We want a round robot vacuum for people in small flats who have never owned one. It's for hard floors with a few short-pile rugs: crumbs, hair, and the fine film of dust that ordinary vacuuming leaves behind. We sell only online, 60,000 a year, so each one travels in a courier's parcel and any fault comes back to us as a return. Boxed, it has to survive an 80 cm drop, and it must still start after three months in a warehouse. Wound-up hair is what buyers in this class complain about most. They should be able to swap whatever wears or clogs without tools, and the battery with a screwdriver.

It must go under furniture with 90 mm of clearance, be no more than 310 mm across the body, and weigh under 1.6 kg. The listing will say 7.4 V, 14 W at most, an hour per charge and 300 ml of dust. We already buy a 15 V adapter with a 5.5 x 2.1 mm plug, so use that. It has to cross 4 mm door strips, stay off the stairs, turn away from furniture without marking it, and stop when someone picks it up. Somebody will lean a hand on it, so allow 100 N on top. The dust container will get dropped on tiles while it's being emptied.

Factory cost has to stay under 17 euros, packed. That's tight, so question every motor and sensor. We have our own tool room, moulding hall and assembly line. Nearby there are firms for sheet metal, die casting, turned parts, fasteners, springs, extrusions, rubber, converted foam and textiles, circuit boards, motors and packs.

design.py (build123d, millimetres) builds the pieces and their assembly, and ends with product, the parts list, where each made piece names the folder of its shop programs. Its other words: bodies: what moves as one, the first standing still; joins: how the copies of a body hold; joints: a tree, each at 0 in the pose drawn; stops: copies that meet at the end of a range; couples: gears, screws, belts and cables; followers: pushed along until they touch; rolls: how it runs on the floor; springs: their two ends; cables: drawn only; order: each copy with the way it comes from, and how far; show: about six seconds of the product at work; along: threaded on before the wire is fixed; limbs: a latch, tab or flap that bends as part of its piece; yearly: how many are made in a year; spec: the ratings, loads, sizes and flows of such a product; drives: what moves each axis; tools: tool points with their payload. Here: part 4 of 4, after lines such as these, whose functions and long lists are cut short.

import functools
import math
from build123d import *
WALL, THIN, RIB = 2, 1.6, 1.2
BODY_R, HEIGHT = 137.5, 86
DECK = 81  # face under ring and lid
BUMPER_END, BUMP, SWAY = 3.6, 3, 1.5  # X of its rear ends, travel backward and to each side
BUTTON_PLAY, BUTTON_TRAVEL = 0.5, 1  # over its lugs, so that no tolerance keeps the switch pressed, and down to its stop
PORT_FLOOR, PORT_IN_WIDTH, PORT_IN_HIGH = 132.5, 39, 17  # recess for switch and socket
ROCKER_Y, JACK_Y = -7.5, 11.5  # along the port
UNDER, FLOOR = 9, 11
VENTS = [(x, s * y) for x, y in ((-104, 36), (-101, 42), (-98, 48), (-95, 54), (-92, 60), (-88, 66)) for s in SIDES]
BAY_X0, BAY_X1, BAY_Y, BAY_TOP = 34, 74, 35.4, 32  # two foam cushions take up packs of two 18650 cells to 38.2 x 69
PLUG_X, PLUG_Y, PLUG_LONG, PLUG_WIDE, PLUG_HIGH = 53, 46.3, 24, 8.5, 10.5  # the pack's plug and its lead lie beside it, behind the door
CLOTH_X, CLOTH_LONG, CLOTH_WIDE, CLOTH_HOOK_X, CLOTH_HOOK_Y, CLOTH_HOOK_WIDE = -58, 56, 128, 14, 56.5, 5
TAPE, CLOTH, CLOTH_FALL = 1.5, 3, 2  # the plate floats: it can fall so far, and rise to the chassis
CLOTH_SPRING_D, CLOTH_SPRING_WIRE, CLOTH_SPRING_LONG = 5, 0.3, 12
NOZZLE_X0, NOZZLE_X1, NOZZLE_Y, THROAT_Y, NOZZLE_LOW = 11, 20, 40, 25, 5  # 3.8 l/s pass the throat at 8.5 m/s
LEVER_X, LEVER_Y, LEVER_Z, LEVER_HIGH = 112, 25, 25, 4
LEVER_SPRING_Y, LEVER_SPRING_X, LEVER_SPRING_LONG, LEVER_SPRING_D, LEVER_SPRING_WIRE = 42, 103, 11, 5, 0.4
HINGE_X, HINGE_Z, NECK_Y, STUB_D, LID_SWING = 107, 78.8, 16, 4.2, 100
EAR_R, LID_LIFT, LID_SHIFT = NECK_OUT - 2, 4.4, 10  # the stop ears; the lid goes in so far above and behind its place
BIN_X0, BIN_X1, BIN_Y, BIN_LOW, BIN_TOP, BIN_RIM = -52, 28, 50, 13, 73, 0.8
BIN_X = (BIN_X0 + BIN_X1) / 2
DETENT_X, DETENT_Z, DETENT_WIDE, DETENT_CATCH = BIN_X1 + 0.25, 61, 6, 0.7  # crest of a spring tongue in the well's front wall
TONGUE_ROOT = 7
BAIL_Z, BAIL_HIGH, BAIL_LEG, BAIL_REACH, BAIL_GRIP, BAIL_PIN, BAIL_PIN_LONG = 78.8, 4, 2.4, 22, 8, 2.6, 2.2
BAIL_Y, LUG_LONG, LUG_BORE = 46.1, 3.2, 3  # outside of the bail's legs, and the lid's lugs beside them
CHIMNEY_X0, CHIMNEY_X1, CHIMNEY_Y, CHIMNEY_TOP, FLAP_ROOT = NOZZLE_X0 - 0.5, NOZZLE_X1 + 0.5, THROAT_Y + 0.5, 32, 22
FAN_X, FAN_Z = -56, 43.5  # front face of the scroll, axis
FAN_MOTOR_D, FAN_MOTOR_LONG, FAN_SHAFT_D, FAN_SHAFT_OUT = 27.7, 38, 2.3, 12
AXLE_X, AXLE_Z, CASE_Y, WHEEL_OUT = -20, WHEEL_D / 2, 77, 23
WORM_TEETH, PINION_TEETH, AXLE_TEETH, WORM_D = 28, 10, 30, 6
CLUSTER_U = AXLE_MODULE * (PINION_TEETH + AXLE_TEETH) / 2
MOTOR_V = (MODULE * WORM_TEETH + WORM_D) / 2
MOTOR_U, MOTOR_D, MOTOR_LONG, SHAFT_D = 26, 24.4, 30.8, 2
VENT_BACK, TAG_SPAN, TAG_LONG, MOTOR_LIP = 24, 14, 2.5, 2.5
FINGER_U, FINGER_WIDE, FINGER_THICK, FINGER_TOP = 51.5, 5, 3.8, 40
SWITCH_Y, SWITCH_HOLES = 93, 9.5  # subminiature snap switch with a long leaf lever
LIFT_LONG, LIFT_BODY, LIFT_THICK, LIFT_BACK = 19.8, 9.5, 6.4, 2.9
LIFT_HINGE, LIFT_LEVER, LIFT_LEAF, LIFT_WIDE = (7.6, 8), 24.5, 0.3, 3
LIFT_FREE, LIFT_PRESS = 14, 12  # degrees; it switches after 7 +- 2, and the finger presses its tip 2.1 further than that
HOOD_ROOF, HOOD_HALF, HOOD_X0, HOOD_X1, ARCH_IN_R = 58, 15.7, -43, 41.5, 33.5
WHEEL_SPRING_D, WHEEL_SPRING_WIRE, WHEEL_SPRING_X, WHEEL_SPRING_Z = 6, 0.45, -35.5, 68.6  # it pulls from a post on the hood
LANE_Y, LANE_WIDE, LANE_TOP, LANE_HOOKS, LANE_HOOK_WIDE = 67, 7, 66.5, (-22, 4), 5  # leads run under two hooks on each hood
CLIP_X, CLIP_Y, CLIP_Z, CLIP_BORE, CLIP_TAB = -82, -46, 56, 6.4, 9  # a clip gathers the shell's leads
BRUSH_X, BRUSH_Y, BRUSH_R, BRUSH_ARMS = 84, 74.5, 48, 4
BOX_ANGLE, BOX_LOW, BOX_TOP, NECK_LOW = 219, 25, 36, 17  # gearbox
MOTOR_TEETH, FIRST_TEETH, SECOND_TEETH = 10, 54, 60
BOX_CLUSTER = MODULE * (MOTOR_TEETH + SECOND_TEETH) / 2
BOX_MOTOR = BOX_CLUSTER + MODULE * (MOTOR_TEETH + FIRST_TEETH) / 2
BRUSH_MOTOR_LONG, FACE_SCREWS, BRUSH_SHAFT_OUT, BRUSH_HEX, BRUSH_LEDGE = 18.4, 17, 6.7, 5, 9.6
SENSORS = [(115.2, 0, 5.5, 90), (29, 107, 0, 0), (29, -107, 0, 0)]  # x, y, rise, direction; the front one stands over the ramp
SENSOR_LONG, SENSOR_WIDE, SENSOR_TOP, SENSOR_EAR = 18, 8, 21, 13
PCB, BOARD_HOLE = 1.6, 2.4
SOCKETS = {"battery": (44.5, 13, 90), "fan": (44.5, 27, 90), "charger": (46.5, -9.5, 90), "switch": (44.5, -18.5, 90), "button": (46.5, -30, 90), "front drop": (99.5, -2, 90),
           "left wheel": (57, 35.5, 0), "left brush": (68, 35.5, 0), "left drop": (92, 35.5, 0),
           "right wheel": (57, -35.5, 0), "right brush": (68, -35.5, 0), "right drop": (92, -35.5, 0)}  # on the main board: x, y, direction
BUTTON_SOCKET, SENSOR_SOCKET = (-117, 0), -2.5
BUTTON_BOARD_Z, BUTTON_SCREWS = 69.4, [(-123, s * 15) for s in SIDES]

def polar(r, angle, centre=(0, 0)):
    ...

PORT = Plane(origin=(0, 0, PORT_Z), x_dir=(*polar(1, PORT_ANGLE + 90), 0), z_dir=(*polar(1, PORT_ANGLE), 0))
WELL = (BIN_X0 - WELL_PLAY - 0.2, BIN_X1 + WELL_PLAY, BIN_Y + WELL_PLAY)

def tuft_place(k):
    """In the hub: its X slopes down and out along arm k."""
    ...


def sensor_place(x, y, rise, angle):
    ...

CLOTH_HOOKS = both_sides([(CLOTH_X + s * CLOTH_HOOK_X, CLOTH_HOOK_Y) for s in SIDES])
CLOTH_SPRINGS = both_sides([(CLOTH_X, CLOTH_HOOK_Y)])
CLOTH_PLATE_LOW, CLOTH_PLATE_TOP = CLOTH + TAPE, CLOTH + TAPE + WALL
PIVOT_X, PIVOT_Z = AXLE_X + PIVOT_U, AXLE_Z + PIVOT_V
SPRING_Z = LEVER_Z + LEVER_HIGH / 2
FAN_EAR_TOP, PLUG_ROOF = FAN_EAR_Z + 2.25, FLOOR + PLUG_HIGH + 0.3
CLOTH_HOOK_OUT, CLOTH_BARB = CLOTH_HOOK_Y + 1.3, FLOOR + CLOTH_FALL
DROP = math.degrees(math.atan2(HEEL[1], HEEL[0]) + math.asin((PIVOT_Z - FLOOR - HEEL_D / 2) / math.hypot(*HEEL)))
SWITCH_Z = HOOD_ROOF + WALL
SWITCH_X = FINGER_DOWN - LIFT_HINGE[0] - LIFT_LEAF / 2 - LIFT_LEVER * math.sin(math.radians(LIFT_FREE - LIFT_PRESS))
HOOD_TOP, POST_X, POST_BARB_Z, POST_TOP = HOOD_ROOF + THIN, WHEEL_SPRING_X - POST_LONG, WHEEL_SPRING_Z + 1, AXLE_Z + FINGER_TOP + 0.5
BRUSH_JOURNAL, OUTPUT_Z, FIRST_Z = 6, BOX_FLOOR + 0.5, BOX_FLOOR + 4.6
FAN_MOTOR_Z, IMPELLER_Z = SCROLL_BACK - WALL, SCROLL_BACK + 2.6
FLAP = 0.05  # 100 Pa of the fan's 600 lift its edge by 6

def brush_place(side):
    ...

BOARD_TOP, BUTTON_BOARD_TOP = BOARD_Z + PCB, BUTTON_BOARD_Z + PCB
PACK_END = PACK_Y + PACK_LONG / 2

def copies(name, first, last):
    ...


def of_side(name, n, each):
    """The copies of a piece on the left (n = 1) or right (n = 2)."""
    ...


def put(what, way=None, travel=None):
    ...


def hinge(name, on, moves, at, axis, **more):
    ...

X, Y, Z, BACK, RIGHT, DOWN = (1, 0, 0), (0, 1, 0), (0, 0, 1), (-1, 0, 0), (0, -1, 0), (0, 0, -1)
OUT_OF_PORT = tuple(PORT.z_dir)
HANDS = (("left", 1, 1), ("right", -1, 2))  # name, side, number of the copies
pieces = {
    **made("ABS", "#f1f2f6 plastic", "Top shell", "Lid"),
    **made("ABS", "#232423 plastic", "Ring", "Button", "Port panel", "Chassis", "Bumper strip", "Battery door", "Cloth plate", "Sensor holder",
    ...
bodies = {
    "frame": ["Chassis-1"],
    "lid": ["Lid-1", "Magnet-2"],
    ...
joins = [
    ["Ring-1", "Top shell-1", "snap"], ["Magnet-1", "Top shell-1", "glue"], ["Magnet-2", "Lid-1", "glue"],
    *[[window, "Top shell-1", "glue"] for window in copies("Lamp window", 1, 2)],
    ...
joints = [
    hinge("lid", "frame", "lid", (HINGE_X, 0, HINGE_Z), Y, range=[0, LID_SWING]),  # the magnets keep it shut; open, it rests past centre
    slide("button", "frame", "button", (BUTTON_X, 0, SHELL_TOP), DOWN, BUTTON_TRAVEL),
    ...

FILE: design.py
stops = [
    {"joint": "lid", "at": 0, "between": ["Lid-1", "Top shell-1"]}, {"joint": "lid", "at": LID_SWING, "between": ["Lid-1", "Top shell-1"]},
    {"joint": "bumper", "at": 0, "between": ["Bumper strip-1", "Chassis-1"]}, {"joint": "bumper", "at": BUMP, "between": ["Bumper strip-1", "Chassis-1"]},
    {"joint": "button", "at": 0, "between": ["Tact plunger-1", "Tact switch-1"]}, {"joint": "button", "at": BUTTON_TRAVEL, "between": ["Button-1", "Button board-1"]},
    *[{"joint": "bail", "at": at, "between": ["left bail leg", "Bin lid-1"]} for at in (0, 180)],
    {"joint": "cloth plate", "at": CLOTH_PLATE_TOP - UNDER, "between": ["Cloth plate-1", "Chassis-1"]}, {"joint": "cloth plate", "at": CLOTH_FALL, "between": ["cloth hook 1", "Chassis-1"]},
]
limbs = [
    {"name": "flap", "of": "Flap-1", "box": [[CHIMNEY_X0 - 2, -THROAT_Y - 2, -1], [FLAP_ROOT, THROAT_Y + 2, 1]], "at": [FLAP_ROOT, 0, CHIMNEY_TOP + FLAP], "axis": list(Y), "range": [0, 50]},
    {"name": "tongue", "of": "Top shell-1", "box": [[BIN_X1, -TONGUE_ROOT / 2 - 0.5, DETENT_Z - 2], [WELL[1] + WALL + 1, TONGUE_ROOT / 2 + 0.5, DECK - WALL - 0.1]],
     "at": [WELL[1] + WALL / 2, 0, DECK - WALL], "axis": list(RIGHT), "range": [0, 3]},
    *[{"name": f"cloth hook {k}", "of": "Cloth plate-1", "box": [[x - CLOTH_HOOK_WIDE, y - 3, CLOTH_PLATE_TOP + 0.1], [x + CLOTH_HOOK_WIDE, y + 3, CLOTH_BARB + 3]],
       "at": [x, math.copysign(CLOTH_HOOK_OUT - 0.7, y), CLOTH_PLATE_TOP], "axis": [math.copysign(1, y), 0, 0], "range": [0, 4.5]} for k, (x, y) in enumerate(CLOTH_HOOKS, 1)],
]
followers = [{"joint": "tongue", "between": ["Top shell-1", "Bin-1"], "toward": -1}]
couples, springs = [], []
drives = [{"joint": "fan", "by": ["Fan motor-1", "Fan rotor-1"], "rated": 0.004, "peak": 0.018, "speed": 78000}]

for hand, s, n in HANDS:
    y, hood, lever = s * CASE_Y, f"{hand.title()} hood-1", f"{hand.title()} lever-1"
    inner_half, outer_half = (f"Case cover-{n}", f"Gear case-{n}")[::s]
    bodies.update({
        f"{hand} arm": [f"Gear case-{n}", f"Case cover-{n}", f"Wheel motor-{n}", f"Cluster pin-{n}", *of_side("Axle bush", n, 2), *of_side("Gear case screw", n, 3)],
        f"{hand} wheel": [f"Axle gear-{n}", f"Wheel-{n}", f"Tyre-{n}", f"Wheel screw-{n}"],
        f"{hand} cluster": [f"Cluster gear-{n}"],
        f"{hand} worm": [f"Worm-{n}", f"Wheel rotor-{n}"],
        f"{hand} lift lever": [f"Lift lever-{n}"],
        f"{hand} brush": [f"Brush gear-{n}", f"Brush hub-{n}", f"Felt washer-{n}", *of_side("Tuft", n, BRUSH_ARMS)],
        f"{hand} brush cluster": [f"Brush cluster-{n}"],
        f"{hand} brush rotor": [f"Brush rotor-{n}", f"Motor pinion-{n}"],
        f"{hand} lever": [lever],
    })
    joins += [
        *[[bush, half, "press"] for bush, half in zip(of_side("Axle bush", n, 2), (f"Gear case-{n}", f"Case cover-{n}"))],
        [f"Worm-{n}", f"Wheel rotor-{n}", "press"], [f"Tyre-{n}", f"Wheel-{n}", "overmould"],
        [f"Motor pinion-{n}", f"Brush rotor-{n}", "press"], [f"Brush hub-{n}", f"Brush gear-{n}", "snap"],
        *[[f"Brush hub-{n}", tuft, "overmould"] for tuft in of_side("Tuft", n, BRUSH_ARMS)],
    ]
    on_box = lambda along: (*polar(along, s * BOX_ANGLE, (BRUSH_X, s * BRUSH_Y)), FIRST_Z)
    joints += [
        hinge(f"{hand} arm", "frame", f"{hand} arm", (PIVOT_X, y, PIVOT_Z), RIGHT, range=[0, DROP], lifted=True),
        hinge(f"{hand} wheel", f"{hand} arm", f"{hand} wheel", (AXLE_X, y, AXLE_Z), Y),
        hinge(f"{hand} cluster", f"{hand} arm", f"{hand} cluster", (AXLE_X + CLUSTER_U, y, AXLE_Z), Y),
        hinge(f"{hand} worm", f"{hand} arm", f"{hand} worm", (AXLE_X + MOTOR_U, y, AXLE_Z + MOTOR_V), X),
        hinge(f"{hand} lift lever", "frame", f"{hand} lift lever", (SWITCH_X + LIFT_HINGE[0], s * (SWITCH_Y + LIFT_HINGE[1]), SWITCH_Z + LIFT_THICK / 2), (0, 0, -s), range=[0, LIFT_FREE]),
        hinge(f"{hand} brush", "frame", f"{hand} brush", on_box(0), (0, 0, -s)),
        hinge(f"{hand} brush cluster", "frame", f"{hand} brush cluster", on_box(BOX_CLUSTER), (0, 0, -s)),
        hinge(f"{hand} brush rotor", "frame", f"{hand} brush rotor", on_box(BOX_MOTOR), (0, 0, -s)),
        hinge(f"{hand} lever", "frame", f"{hand} lever", (LEVER_X, s * LEVER_Y, SPRING_Z), (0, 0, s), range=[0, 7]),
    ]
    stops += [{"joint": f"{hand} arm", "at": 0, "between": [f"Gear case-{n}", hood]}, {"joint": f"{hand} arm", "at": DROP, "between": [inner_half, "Chassis-1"]}]
    couples += [
        {"follows": f"{hand} cluster", "drive": f"{hand} wheel", "ratio": -AXLE_TEETH / PINION_TEETH, "between": [f"Cluster gear-{n}", f"Axle gear-{n}"]},
        {"follows": f"{hand} worm", "drive": f"{hand} cluster", "ratio": -WORM_TEETH, "between": [f"Worm-{n}", f"Cluster gear-{n}"]},
        {"follows": f"{hand} brush cluster", "drive": f"{hand} brush", "ratio": -SECOND_TEETH / MOTOR_TEETH, "between": [f"Brush cluster-{n}", f"Brush gear-{n}"]},
        {"follows": f"{hand} brush rotor", "drive": f"{hand} brush cluster", "ratio": -FIRST_TEETH / MOTOR_TEETH, "between": [f"Motor pinion-{n}", f"Brush cluster-{n}"]},
    ]
    limbs += [{"name": f"{hand} bail leg", "of": "Bail-1", "box": [[0.1 - BAIL_REACH, s * BAIL_Y - 3, -BAIL_HIGH], [BAIL_HIGH, s * BAIL_Y + 3, BAIL_HIGH]],
               "at": [BIN_X - BAIL_REACH, s * (BAIL_Y - BAIL_LEG / 2), BAIL_Z], "axis": [0, 0, -s], "range": [0, 6]}]
    followers += [{"joint": f"{hand} lever", "between": [lever, "Bumper-1"], "toward": -1},
                  {"joint": f"{hand} lift lever", "between": [f"Lift lever-{n}", outer_half], "toward": -1}]
    springs += [
        {"copy": f"Wheel spring-{n}", "from": ["frame", [WHEEL_SPRING_X, y, WHEEL_SPRING_Z]], "to": [f"{hand} arm", [AXLE_X + FINGER_U, y, WHEEL_SPRING_Z]]},
        {"copy": f"Cloth spring-{n}", "from": ["cloth plate", [*CLOTH_SPRINGS[n - 1], CLOTH_PLATE_TOP]], "to": ["frame", [*CLOTH_SPRINGS[n - 1], CLOTH_PLATE_TOP + CLOTH_SPRING_LONG]]},
        {"copy": f"Lever spring-{n}", "from": ["frame", [LEVER_SPRING_X, s * LEVER_SPRING_Y, SPRING_Z]], "to": [f"{hand} lever", [LEVER_SPRING_X + LEVER_SPRING_LONG, s * LEVER_SPRING_Y, SPRING_Z]]},
    ]
    # Wheel: 1.7 mN m at the motor x 84 x 0.42; brush: 0.75 mN m x 32.4 x 0.8
    drives += [{"joint": f"{hand} wheel", "by": [f"Wheel motor-{n}", f"Wheel rotor-{n}"], "rated": 0.06, "peak": 0.25, "speed": 428},
               {"joint": f"{hand} brush", "by": [f"Brush motor-{n}", f"Brush rotor-{n}"], "rated": 0.02, "peak": 0.07, "speed": 1000}]


def wheel_module(hand, s, n):
    gears = [put(f"Axle gear-{n}", RIGHT, 45), put(f"Cluster gear-{n}", RIGHT, 30)][::s]
    return [
        {"group": f"{hand} motor", "steps": [put([f"Wheel motor-{n}", f"Wheel rotor-{n}"]), put(f"Worm-{n}", BACK, 15)]},
        {"group": f"{hand} cover", "steps": [put(f"Case cover-{n}"), put(f"Axle bush-{2 * n}", Y, 15)]},
        {"group": f"{hand} tyre", "steps": [put(f"Wheel-{n}"), put(f"Tyre-{n}", (0, s, 0), 20)]},
        {"group": f"{hand} module", "steps": [
            put(f"Gear case-{n}"), put(f"Axle bush-{2 * n - 1}", RIGHT, 20), put(f"@{hand} motor", RIGHT, 30), put(f"Cluster pin-{n}", RIGHT, 25), *gears, put(f"@{hand} cover", RIGHT, 35),
            put(of_side("Gear case screw", n, 3), RIGHT, 25), put(f"@{hand} tyre", (0, s, 0), 25), put(f"Wheel screw-{n}", (0, s, 0), 20)]},
        put(f"@{hand} module", Z, 70), put(f"{hand.title()} hood-1", Z, 70), put(of_side("Hood screw", n, 2), Z, 60),
        put([f"Lift switch-{n}", f"Lift lever-{n}"], Z, 15), put(of_side("Switch screw", n, 2), Z, 20), put(f"Wheel spring-{n}", Z, 20),
    ]


def brush_drive(hand, s, n):
    return [
        {"group": f"{hand} brush motor", "steps": [
            put(f"Brush cover-{n}"), put([f"Brush motor-{n}", f"Brush rotor-{n}"], Z, 15), put(of_side("Brush motor screw", n, 2), DOWN, 15), put(f"Motor pinion-{n}", DOWN, 10)]},
        {"group": f"{hand} gearbox", "steps": [
            put(f"Brush case-{n}"), put(f"Brush gear-{n}", Z, 40), put(f"Felt washer-{n}", DOWN, 12), put(f"Brush pin-{n}", Z, 20), put(f"Brush cluster-{n}", Z, 20), put(f"@{hand} brush motor", Z, 15)]},
        put(f"@{hand} gearbox", Z, 60), put(of_side("Brush case screw", n, 2), Z, 45),
        {"group": f"{hand} lever", "steps": [put(f"{hand.title()} lever-1"), put(f"Lever spring-{n}", BACK, 8)]},
        put(f"@{hand} lever", Z, 40), put(f"Lever washer-{n}", Z, 30), put(f"Lever screw-{n}", Z, 35),
    ]


def side_brush(hand, s, n):
    tufts = [put(tuft, Plane(brush_place(s) * tuft_place(k)).x_dir, 12) for k, tuft in enumerate(of_side("Tuft", n, BRUSH_ARMS))]
    return [{"group": f"{hand} side brush", "steps": [put(f"Brush hub-{n}"), *tufts]}, put(f"@{hand} side brush", DOWN, 15)]


order = [
    put("Chassis-1"),
    put(copies("Sensor window", 1, 3), Z, 55), put(copies("Sensor holder", 1, 3), Z, 55), put(copies("Sensor board", 1, 3), Z, 45), put(copies("Sensor screw", 1, 3), Z, 50),
    {"group": "caster", "steps": [put("Caster fork-1"), put("Caster stem-1", DOWN, 35), put("Caster roller-1", DOWN, 20), put("Roller pin-1", Y, 25), put("Caster washer-1", Z, 20)]},
    put("@caster", DOWN, 35), put("Caster clip-1", BACK, 8),
    {"group": "nozzle", "steps": [put("Nozzle-1"), put("Scraper-1", Z, 15)]},
    put("@nozzle", DOWN, 15), put(copies("Nozzle screw", 1, 2), DOWN, 15), put("Nozzle seal-1", Z, 50),
    *[step for hand in HANDS for step in wheel_module(*hand) + brush_drive(*hand)],
    {"group": "impeller", "steps": [put("Impeller-1"), put("Impeller shroud-1", X, 10)]},
    {"group": "fan", "steps": [
        put("Fan plate-1"), put(["Fan motor-1", "Fan rotor-1"], BACK, 20), put(copies("Fan motor screw", 1, 2), X, 15), put("@impeller", X, 15),
        put("Fan scroll-1", X, 25), put(copies("Scroll screw", 1, 3), BACK, 50), put("Fan seal-1", X, 10)]},
    put(copies("Fan pad", 1, 3), Z, 40), put("@fan", Z, 65), put(copies("Fan washer", 1, 2), Z, 45), put(copies("Fan screw", 1, 2), Z, 55),
    {"group": "main board", "steps": [put("Main board-1"), put(copies("Light barrier", 1, 2), DOWN, 10)]},
    put("@main board", Z, 35), put(copies("Board screw", 1, 4), Z, 40),
    {"group": "port", "steps": [put("Port panel-1"), put("Main switch-1", OUT_OF_PORT, 30), put("Charging socket-1", OUT_OF_PORT, 25), put("Socket nut-1", [-v for v in OUT_OF_PORT], 15)]},
    {"group": "button board", "steps": [put("Button board-1"), put(["Tact switch-1", "Tact plunger-1"], Z, 10), put("Button-1", Z, 10)]},
    {"group": "top", "steps": [
        put("Top shell-1"), put(copies("Lamp window", 1, 2), Z, 15), put("Magnet-1", Z, 15), put("@port", OUT_OF_PORT, 30),
        put("@button board", DOWN, 70), put(copies("Button board screw", 1, 2), DOWN, 60), put("Cable clip-1", DOWN, 55), put("Clip screw-1", DOWN, 60)]},
    put("@top", Z, 75), put(copies("Case screw", 1, 8), DOWN, 65),  # its leads are hooked in and plugged first, with the shell standing beside the chassis
    put("Bumper-1", X, 140), put("Bumper strip-1", DOWN, 25), put(copies("Strip screw", 1, 6), DOWN, 25),
    {"group": "door", "steps": [put("Battery door-1"), put("Battery pad-1", Z, 10)]},
    {"group": "pack", "steps": [put("Battery-1"), put("Battery cushion-1", X, 10), put("Battery cushion-2", Y, 10)]},
    put("@pack", DOWN, 35), put("Battery plug-1", DOWN, 25), put("@door", DOWN, 15), put(copies("Door screw", 1, 2), DOWN, 15),  # the plug is mated outside the bay
    {"group": "filter", "steps": [put("Filter frame-1"), put("Filter pleats-1", BACK, 15), put("Filter mat-1", X, 20)]},
    {"group": "bin lid", "steps": [put("Bin lid-1"), put("Bin seal-1", DOWN, 15), put("Bail-1", Z, 10)]},
    {"group": "bin", "steps": [put("Bin-1"), put("Flap-1", Z, 46), put("@filter", Z, 66), put("@bin lid", Z, 15)]},
    put("@bin", Z, 76),
    {"group": "lid", "steps": [put("Lid-1"), put("Magnet-2", DOWN, 20)]},
    {"put": ["@lid"], "path": [[0, 0, LID_LIFT], [-LID_SHIFT, 0, 0], [0, 0, 25]]}, put("Ring-1", Z, 20),
    *[step for hand in HANDS for step in side_brush(*hand)],
    {"group": "cloth", "steps": [put("Cloth plate-1"), put(copies("Hook tape", 1, 2), DOWN, 10), put("Cloth-1", DOWN, 10), put(copies("Cloth spring", 1, 2), Z, 15)]},
    put("@cloth", DOWN, 15),
]


# Supply rails
#   Pack, 7.4 V (6 to 8.4), 1.8 A running, 6.5 A with all motors starting: its own protection -> 8.5 A plug in the bay -> battery lead -> 3 A slow fuse F1 -> switch lead -> rocker -> VM
#     on the main board. Pack, switch and fan have 10 A VH sockets and cores of 0.5 mm2.
#   3.3 V, 0.25 A: regulator U2, fed through diodes from VM or from the charging socket, for controller and lamps. Asleep, the robot takes under 0.05 mA.
#   Infrared emitters, 0.15 A in pulses: 3.3 V -> Q5, which U1 switches -> the three drop sensors and the two light barriers.
#   Charging, 15 V 0.4 A: socket -> charger lead -> blocking diode D4 -> charger U4 -> pack, ahead of the rocker. No other load hangs on the input of U4.
#     The charger lead has the robot's only XH plug, so that it can't be swapped with a brush lead's PH plug.
# Loads and inputs
#   While the pack is above 7.4 V, U1 pulses U3, Q1 and Q2, so that each motor gets a mean of 7.4 V.
#   Wheel motors, 0.2 A, 0.9 A at stall: the two bridges of U3, each with its shunt; wheel leads. Their worms hold them, so there is no brake.
#   Fan, 1.1 A, 4 A at the start: Q1 with diode D1, shunt R24 and resettable fuse F2; fan lead. Brush motors, 0.1 A, 0.35 A at stall: Q2 with D2, D3 and shunt R25; brush leads.
#   The right brush lead is crossed at its motor, so that the brushes turn against each other and both sweep inward.
#   U1 reads all four shunts, and stops a motor that stalls.
#   Drop sensors: U1 reads each with the emitters on and off, and takes only the difference for floor, so that daylight that blinds one reads as a drop.
#     The red core of each sensor lead runs from pin 1 to pin 1.
#   Lift switches and button: inputs of U1, each on its own lead. The light barriers are soldered to the main board.
#   The button stops all drives through U1; the rocker cuts their supply.
POWER_D, POWER_PITCH, CHARGER_PITCH = 1.5, 3.96, 2.5


def level(direction):
    """The level line across a direction."""
    return Vector(Z).cross(Vector(direction)).normalized()


def lead(colours, d, start, span, way, socket, pitch=2, first=1, pins=None, on="frame", flat=False, crossed=False):
    """The cores of one lead, side by side, from terminals that lie span apart round start to a socket of the main board.
    start and the points of its way are (place, direction); the cores take the socket's pins from first on. flat: they lie level all the way.
    crossed: they take half a turn on the way, so that the outer two change terminals."""
    x, y, angle = SOCKETS[socket]
    row, middle = Vector(*polar(1, angle)), (len(colours) - 1) / 2
    end = Vector(x, y, BOARD_TOP) + row * pitch * (first + middle - ((pins or len(colours)) + 1) / 2)
    points, across = [(end, Vector(DOWN), row * pitch), (end + Vector(0, 0, 14 if pitch == POWER_PITCH else 10), Vector(DOWN), row * pitch)], row
    for place, direction in reversed([start, *way]):
        direction = Vector(direction).normalized()
        before = points[-1][1]
        across -= (before + direction) * (across.dot(direction) / (1 + before.dot(direction)))  # the cores bend without twisting
        if crossed:
            across = across.rotate(Axis((0, 0, 0), direction), 180 / (len(way) + 1))
        if flat and abs(direction.Z) < 0.99:
            across = level(direction) * math.copysign(1, level(direction).dot(across))
        points.append((Vector(place), direction, across * (d + (0.4 if crossed else 0.1))))
    points[-1] = (*points[-1][:2], Vector(span) * math.copysign(1, Vector(span).dot(across)))
    return [{"d": d, "finish": f"{colour} plastic",
             "through": [["frame" if n else on, list(place + step * (k - middle)), list(direction)] for n, (place, direction, step) in enumerate(reversed(points))]} for k, colour in enumerate(colours)]


def on_port(along, r):
    return tuple(PORT.from_local_coords((along, 0, r))), tuple(-PORT.z_dir)


def lane(side):
    """Over a hood, under its two hooks."""
    return [((x, side * LANE_Y, (HOOD_TOP + LANE_TOP) / 2), X) for x in (HOOD_X0, *LANE_HOOKS, PIVOT_X)]


def loom(layer):
    """The shell's three leads lie on one another: through the clip, round a loop with 100 to spare, so that the shell can stand beside the chassis, and over the right hood."""
    way = [((CLIP_X, CLIP_Y - 5, CLIP_Z), Y), ((CLIP_X, CLIP_Y + 5, CLIP_Z), Y), ((-91, -29, 52), (-1, 0.2, -0.4)), ((-103, -40, 42), (-0.1, -1, -0.6)),
           ((-90, -62, 26), (0.9, -1, -0.3)), ((-70, -70, 31), (1, 0, 1.3)), ((-58, -68, 54), (1, 0.1, 1.6)), *lane(-1)]
    return [(Vector(place) + Vector(direction).normalized().cross(level(direction)) * 1.5 * layer, direction) for place, direction in way]


PAIR, SENSOR_CORES = ("red", "black"), ("red", "yellow", "black")
PACK_CORES, PLUG_Z, FAN_TAG_X = ("red", "white", "black"), FLOOR + PLUG_HIGH / 2, FAN_X + FAN_MOTOR_Z - FAN_MOTOR_LONG - TAG_LONG
PACK_WAY = [((BAY_X0 + 6, PACK_END, PLUG_Z + 2), Y), ((BAY_X0 + 10.5, PLUG_Y - 8.5, PLUG_Z + 2), X), ((PLUG_X + 14, PLUG_Y - 8.5, PLUG_Z + 1), X),
            ((PLUG_X + 18.5, PLUG_Y - 4, PLUG_Z), Y), ((PLUG_X + 14, PLUG_Y + 0.5, PLUG_Z), BACK), ((PLUG_X + PLUG_LONG / 2, PLUG_Y + 0.5, PLUG_Z), BACK)]
cables = [
    # The pack's lead is 50 long, and the robot's has 50 to spare: the plug comes out of the bay
    *[{"d": POWER_D, "finish": f"{colour} plastic", "through": [["frame", [x, y, z + k * (POWER_D + 0.1)], list(direction)] for (x, y, z), direction in PACK_WAY]} for k, colour in enumerate(PACK_CORES, -1)],
    *lead(PACK_CORES, POWER_D, ((PLUG_X - PLUG_LONG / 2, PLUG_Y - 1, PLUG_Z), BACK), (0, POWER_D + 0.1, 0),
          [((36.3, PLUG_Y - 1, PLUG_ROOF), Z), ((36.3, PLUG_Y - 1, 27), Z), ((34.7, 33, 38), RIGHT), ((34.7, 6, 38), RIGHT), ((34.7, -6, 51), Z), ((40, 3, 66), Y)], "battery", pitch=POWER_PITCH),
    *lead(PAIR[::-1], POWER_D, ((FAN_TAG_X, 0, FAN_Z), BACK), (0, 0, TAG_SPAN),
          [((-119.5, 12, FAN_Z), Y), ((-108, 43, FAN_Z), (1, 1, 0)), ((-72, 62, 55), (1, 0.3, 0.35)), *lane(1), ((41, 48, 66), (0.4, -1, 0))], "fan", pitch=POWER_PITCH),
    *lead(("red", "red"), POWER_D, on_port(ROCKER_Y, PORT_FLOOR - 17), PORT.x_dir * 7, [*loom(-1), ((39, -45, 63), (0.3, 1, 0.1))], "switch", pitch=POWER_PITCH, flat=True),
    *lead(PAIR[::-1], 1.2, on_port(JACK_Y, PORT_FLOOR - 13), PORT.x_dir * 4,
          [((-78, -72, 51), (-0.1, 1, 0.7)), *loom(1), ((38, -46, 68), (0.3, 1, 0.1)), ((43, -19, 67), (0.2, 1, -0.2))], "charger", pitch=CHARGER_PITCH, flat=True),
    *lead(("red", "orange", "blue", "white", "black"), 0.9, ((*BUTTON_SOCKET, BUTTON_BOARD_Z), DOWN), (0, 2, 0),
          [((*BUTTON_SOCKET, BUTTON_BOARD_Z - 5), DOWN), ((-118.5, -14, 52), RIGHT), ((-114, -40, 53), (0.5, -1, 0.1)), ((-93, -63, 56), X), *loom(0), ((43, -47, 64), (0.4, 1, -0.1))], "button", flat=True),
    *lead(SENSOR_CORES, 0.9, (tuple((sensor_place(*SENSORS[0]) * Pos(SENSOR_SOCKET, 0, SENSOR_TOP + PCB)).position), Z), (1.5, 0, 0), [((115.2, -2.5, 48), Z), ((105, -2.2, 57), BACK)], "front drop"),
]
for hand, s, n in HANDS:
    mirrored = lambda x, y, z: (x, s * y, z)
    sensor = (SENSORS[1][0] + SENSOR_SOCKET, SENSORS[1][1])
    brush_motor = polar(BOX_MOTOR, BOX_ANGLE, (BRUSH_X, BRUSH_Y))
    cables += [
        *lead(PAIR, 1.2, (mirrored(AXLE_X + MOTOR_U + MOTOR_LONG + TAG_LONG, CASE_Y, AXLE_Z + MOTOR_V), X), (0, 0, TAG_SPAN),
              [(mirrored(56, 74, 54), Z), (mirrored(51, 63, 65), mirrored(-0.1, -1, 0)), (mirrored(53, 44, 62), mirrored(0.2, -1, -0.1))], f"{hand} wheel", pins=4, on=f"{hand} arm"),
        *lead(("black", "green"), 0.9, (mirrored(SWITCH_X - LIFT_BACK - 1.5, SWITCH_Y + 4, SWITCH_Z + LIFT_THICK / 2 + 1), Z), (0, 8, 0),
              [(mirrored(SWITCH_X + 2, SWITCH_Y + 2, 70.5), X), (mirrored(42, 83, 70), mirrored(1, -1, 0)), (mirrored(57, 46, 67), mirrored(0.3, -1, -0.2))], f"{hand} wheel", first=3, pins=4),
        *lead(PAIR, 1, (mirrored(*brush_motor, BOX_TOP + THIN + BRUSH_MOTOR_LONG + TAG_LONG), Z), mirrored(*polar(TAG_SPAN, BOX_ANGLE), 0),
              [(mirrored(65, 43, 65), mirrored(0.5, -1, -0.1))], f"{hand} brush", crossed=hand == "right"),
        *lead(SENSOR_CORES, 0.9, (mirrored(*sensor, SENSOR_TOP + PCB), Z), (0, 1.5, 0),
              [(mirrored(*sensor, 48), Z), (mirrored(46, 91, 64), mirrored(1, -0.8, 0)), (mirrored(85, 50, 63), mirrored(0.6, -1, -0.1))], f"{hand} drop", crossed=hand == "right"),
    ]


def sweeping(turns):
    return {"left brush": 360 * turns, "right brush": 360 * turns, "fan": 1440 * turns}


product = {
    "name": "Round robot vacuum cleaner, 7.4 V",
    "yearly": 60000,
    "pieces": pieces, "bodies": bodies, "joins": joins, "joints": joints, "stops": stops, "couples": couples, "followers": followers, "springs": springs, "drives": drives,
    "limbs": limbs,
    "rolls": {"along": list(X), "wheels": [["left wheel", "Tyre-1"], ["right wheel", "Tyre-2"], ["roller", "Caster roller-1"]]},
    "tools": [{"on": "Bin-1", "at": [BIN_X, 0, FAN_Z], "payload_kg": 0.1}],
    "cables": cables,
    "order": order,
    "show": [
        {"move": {"button": BUTTON_TRAVEL}, "seconds": 0.2},
        {"move": {"button": 0, "flap": 45, **sweeping(0.5)}, "seconds": 0.3},
        {"move": {"roll": 300, **sweeping(4)}, "seconds": 1.5, "steady": True},
        {"move": {"bumper": BUMP, **sweeping(4.5)}, "seconds": 0.2, "steady": True},
        {"move": {"roll": 120, "bumper": 0, "caster": 180, **sweeping(7)}, "seconds": 1, "steady": True},
        {"move": {"flap": 0, "lid": LID_SWING}, "seconds": 1},
        {"move": {"bail": 90}, "seconds": 0.3},
        {"move": {"bin": 76}, "seconds": 0.7},
        {"move": {"bin": 0}, "seconds": 0.5},
        {"move": {"bail": 0}, "seconds": 0.2},
        {"move": {"lid": 0}, "seconds": 0.8},
    ],
    "spec": {
        "size": [2 * BODY_R, 2 * BODY_R, HEIGHT], "grams": 1425, "volts": 7.4, "watts": 14, "run_hours": 1,
        "loads": [{"joint": "lid", "newtons": 8}],  # to open it; pushed against its stop, it tips the robot at 5 N
        "flows": [{"of": "air", "bar": 0.005, "in": [(NOZZLE_X0 + NOZZLE_X1) / 2, 0, UNDER], "out": [VENTS[0][0] + 4, VENTS[0][1], UNDER + 1], "open": {"flap": 50}, "bore": 2}],
    },
}
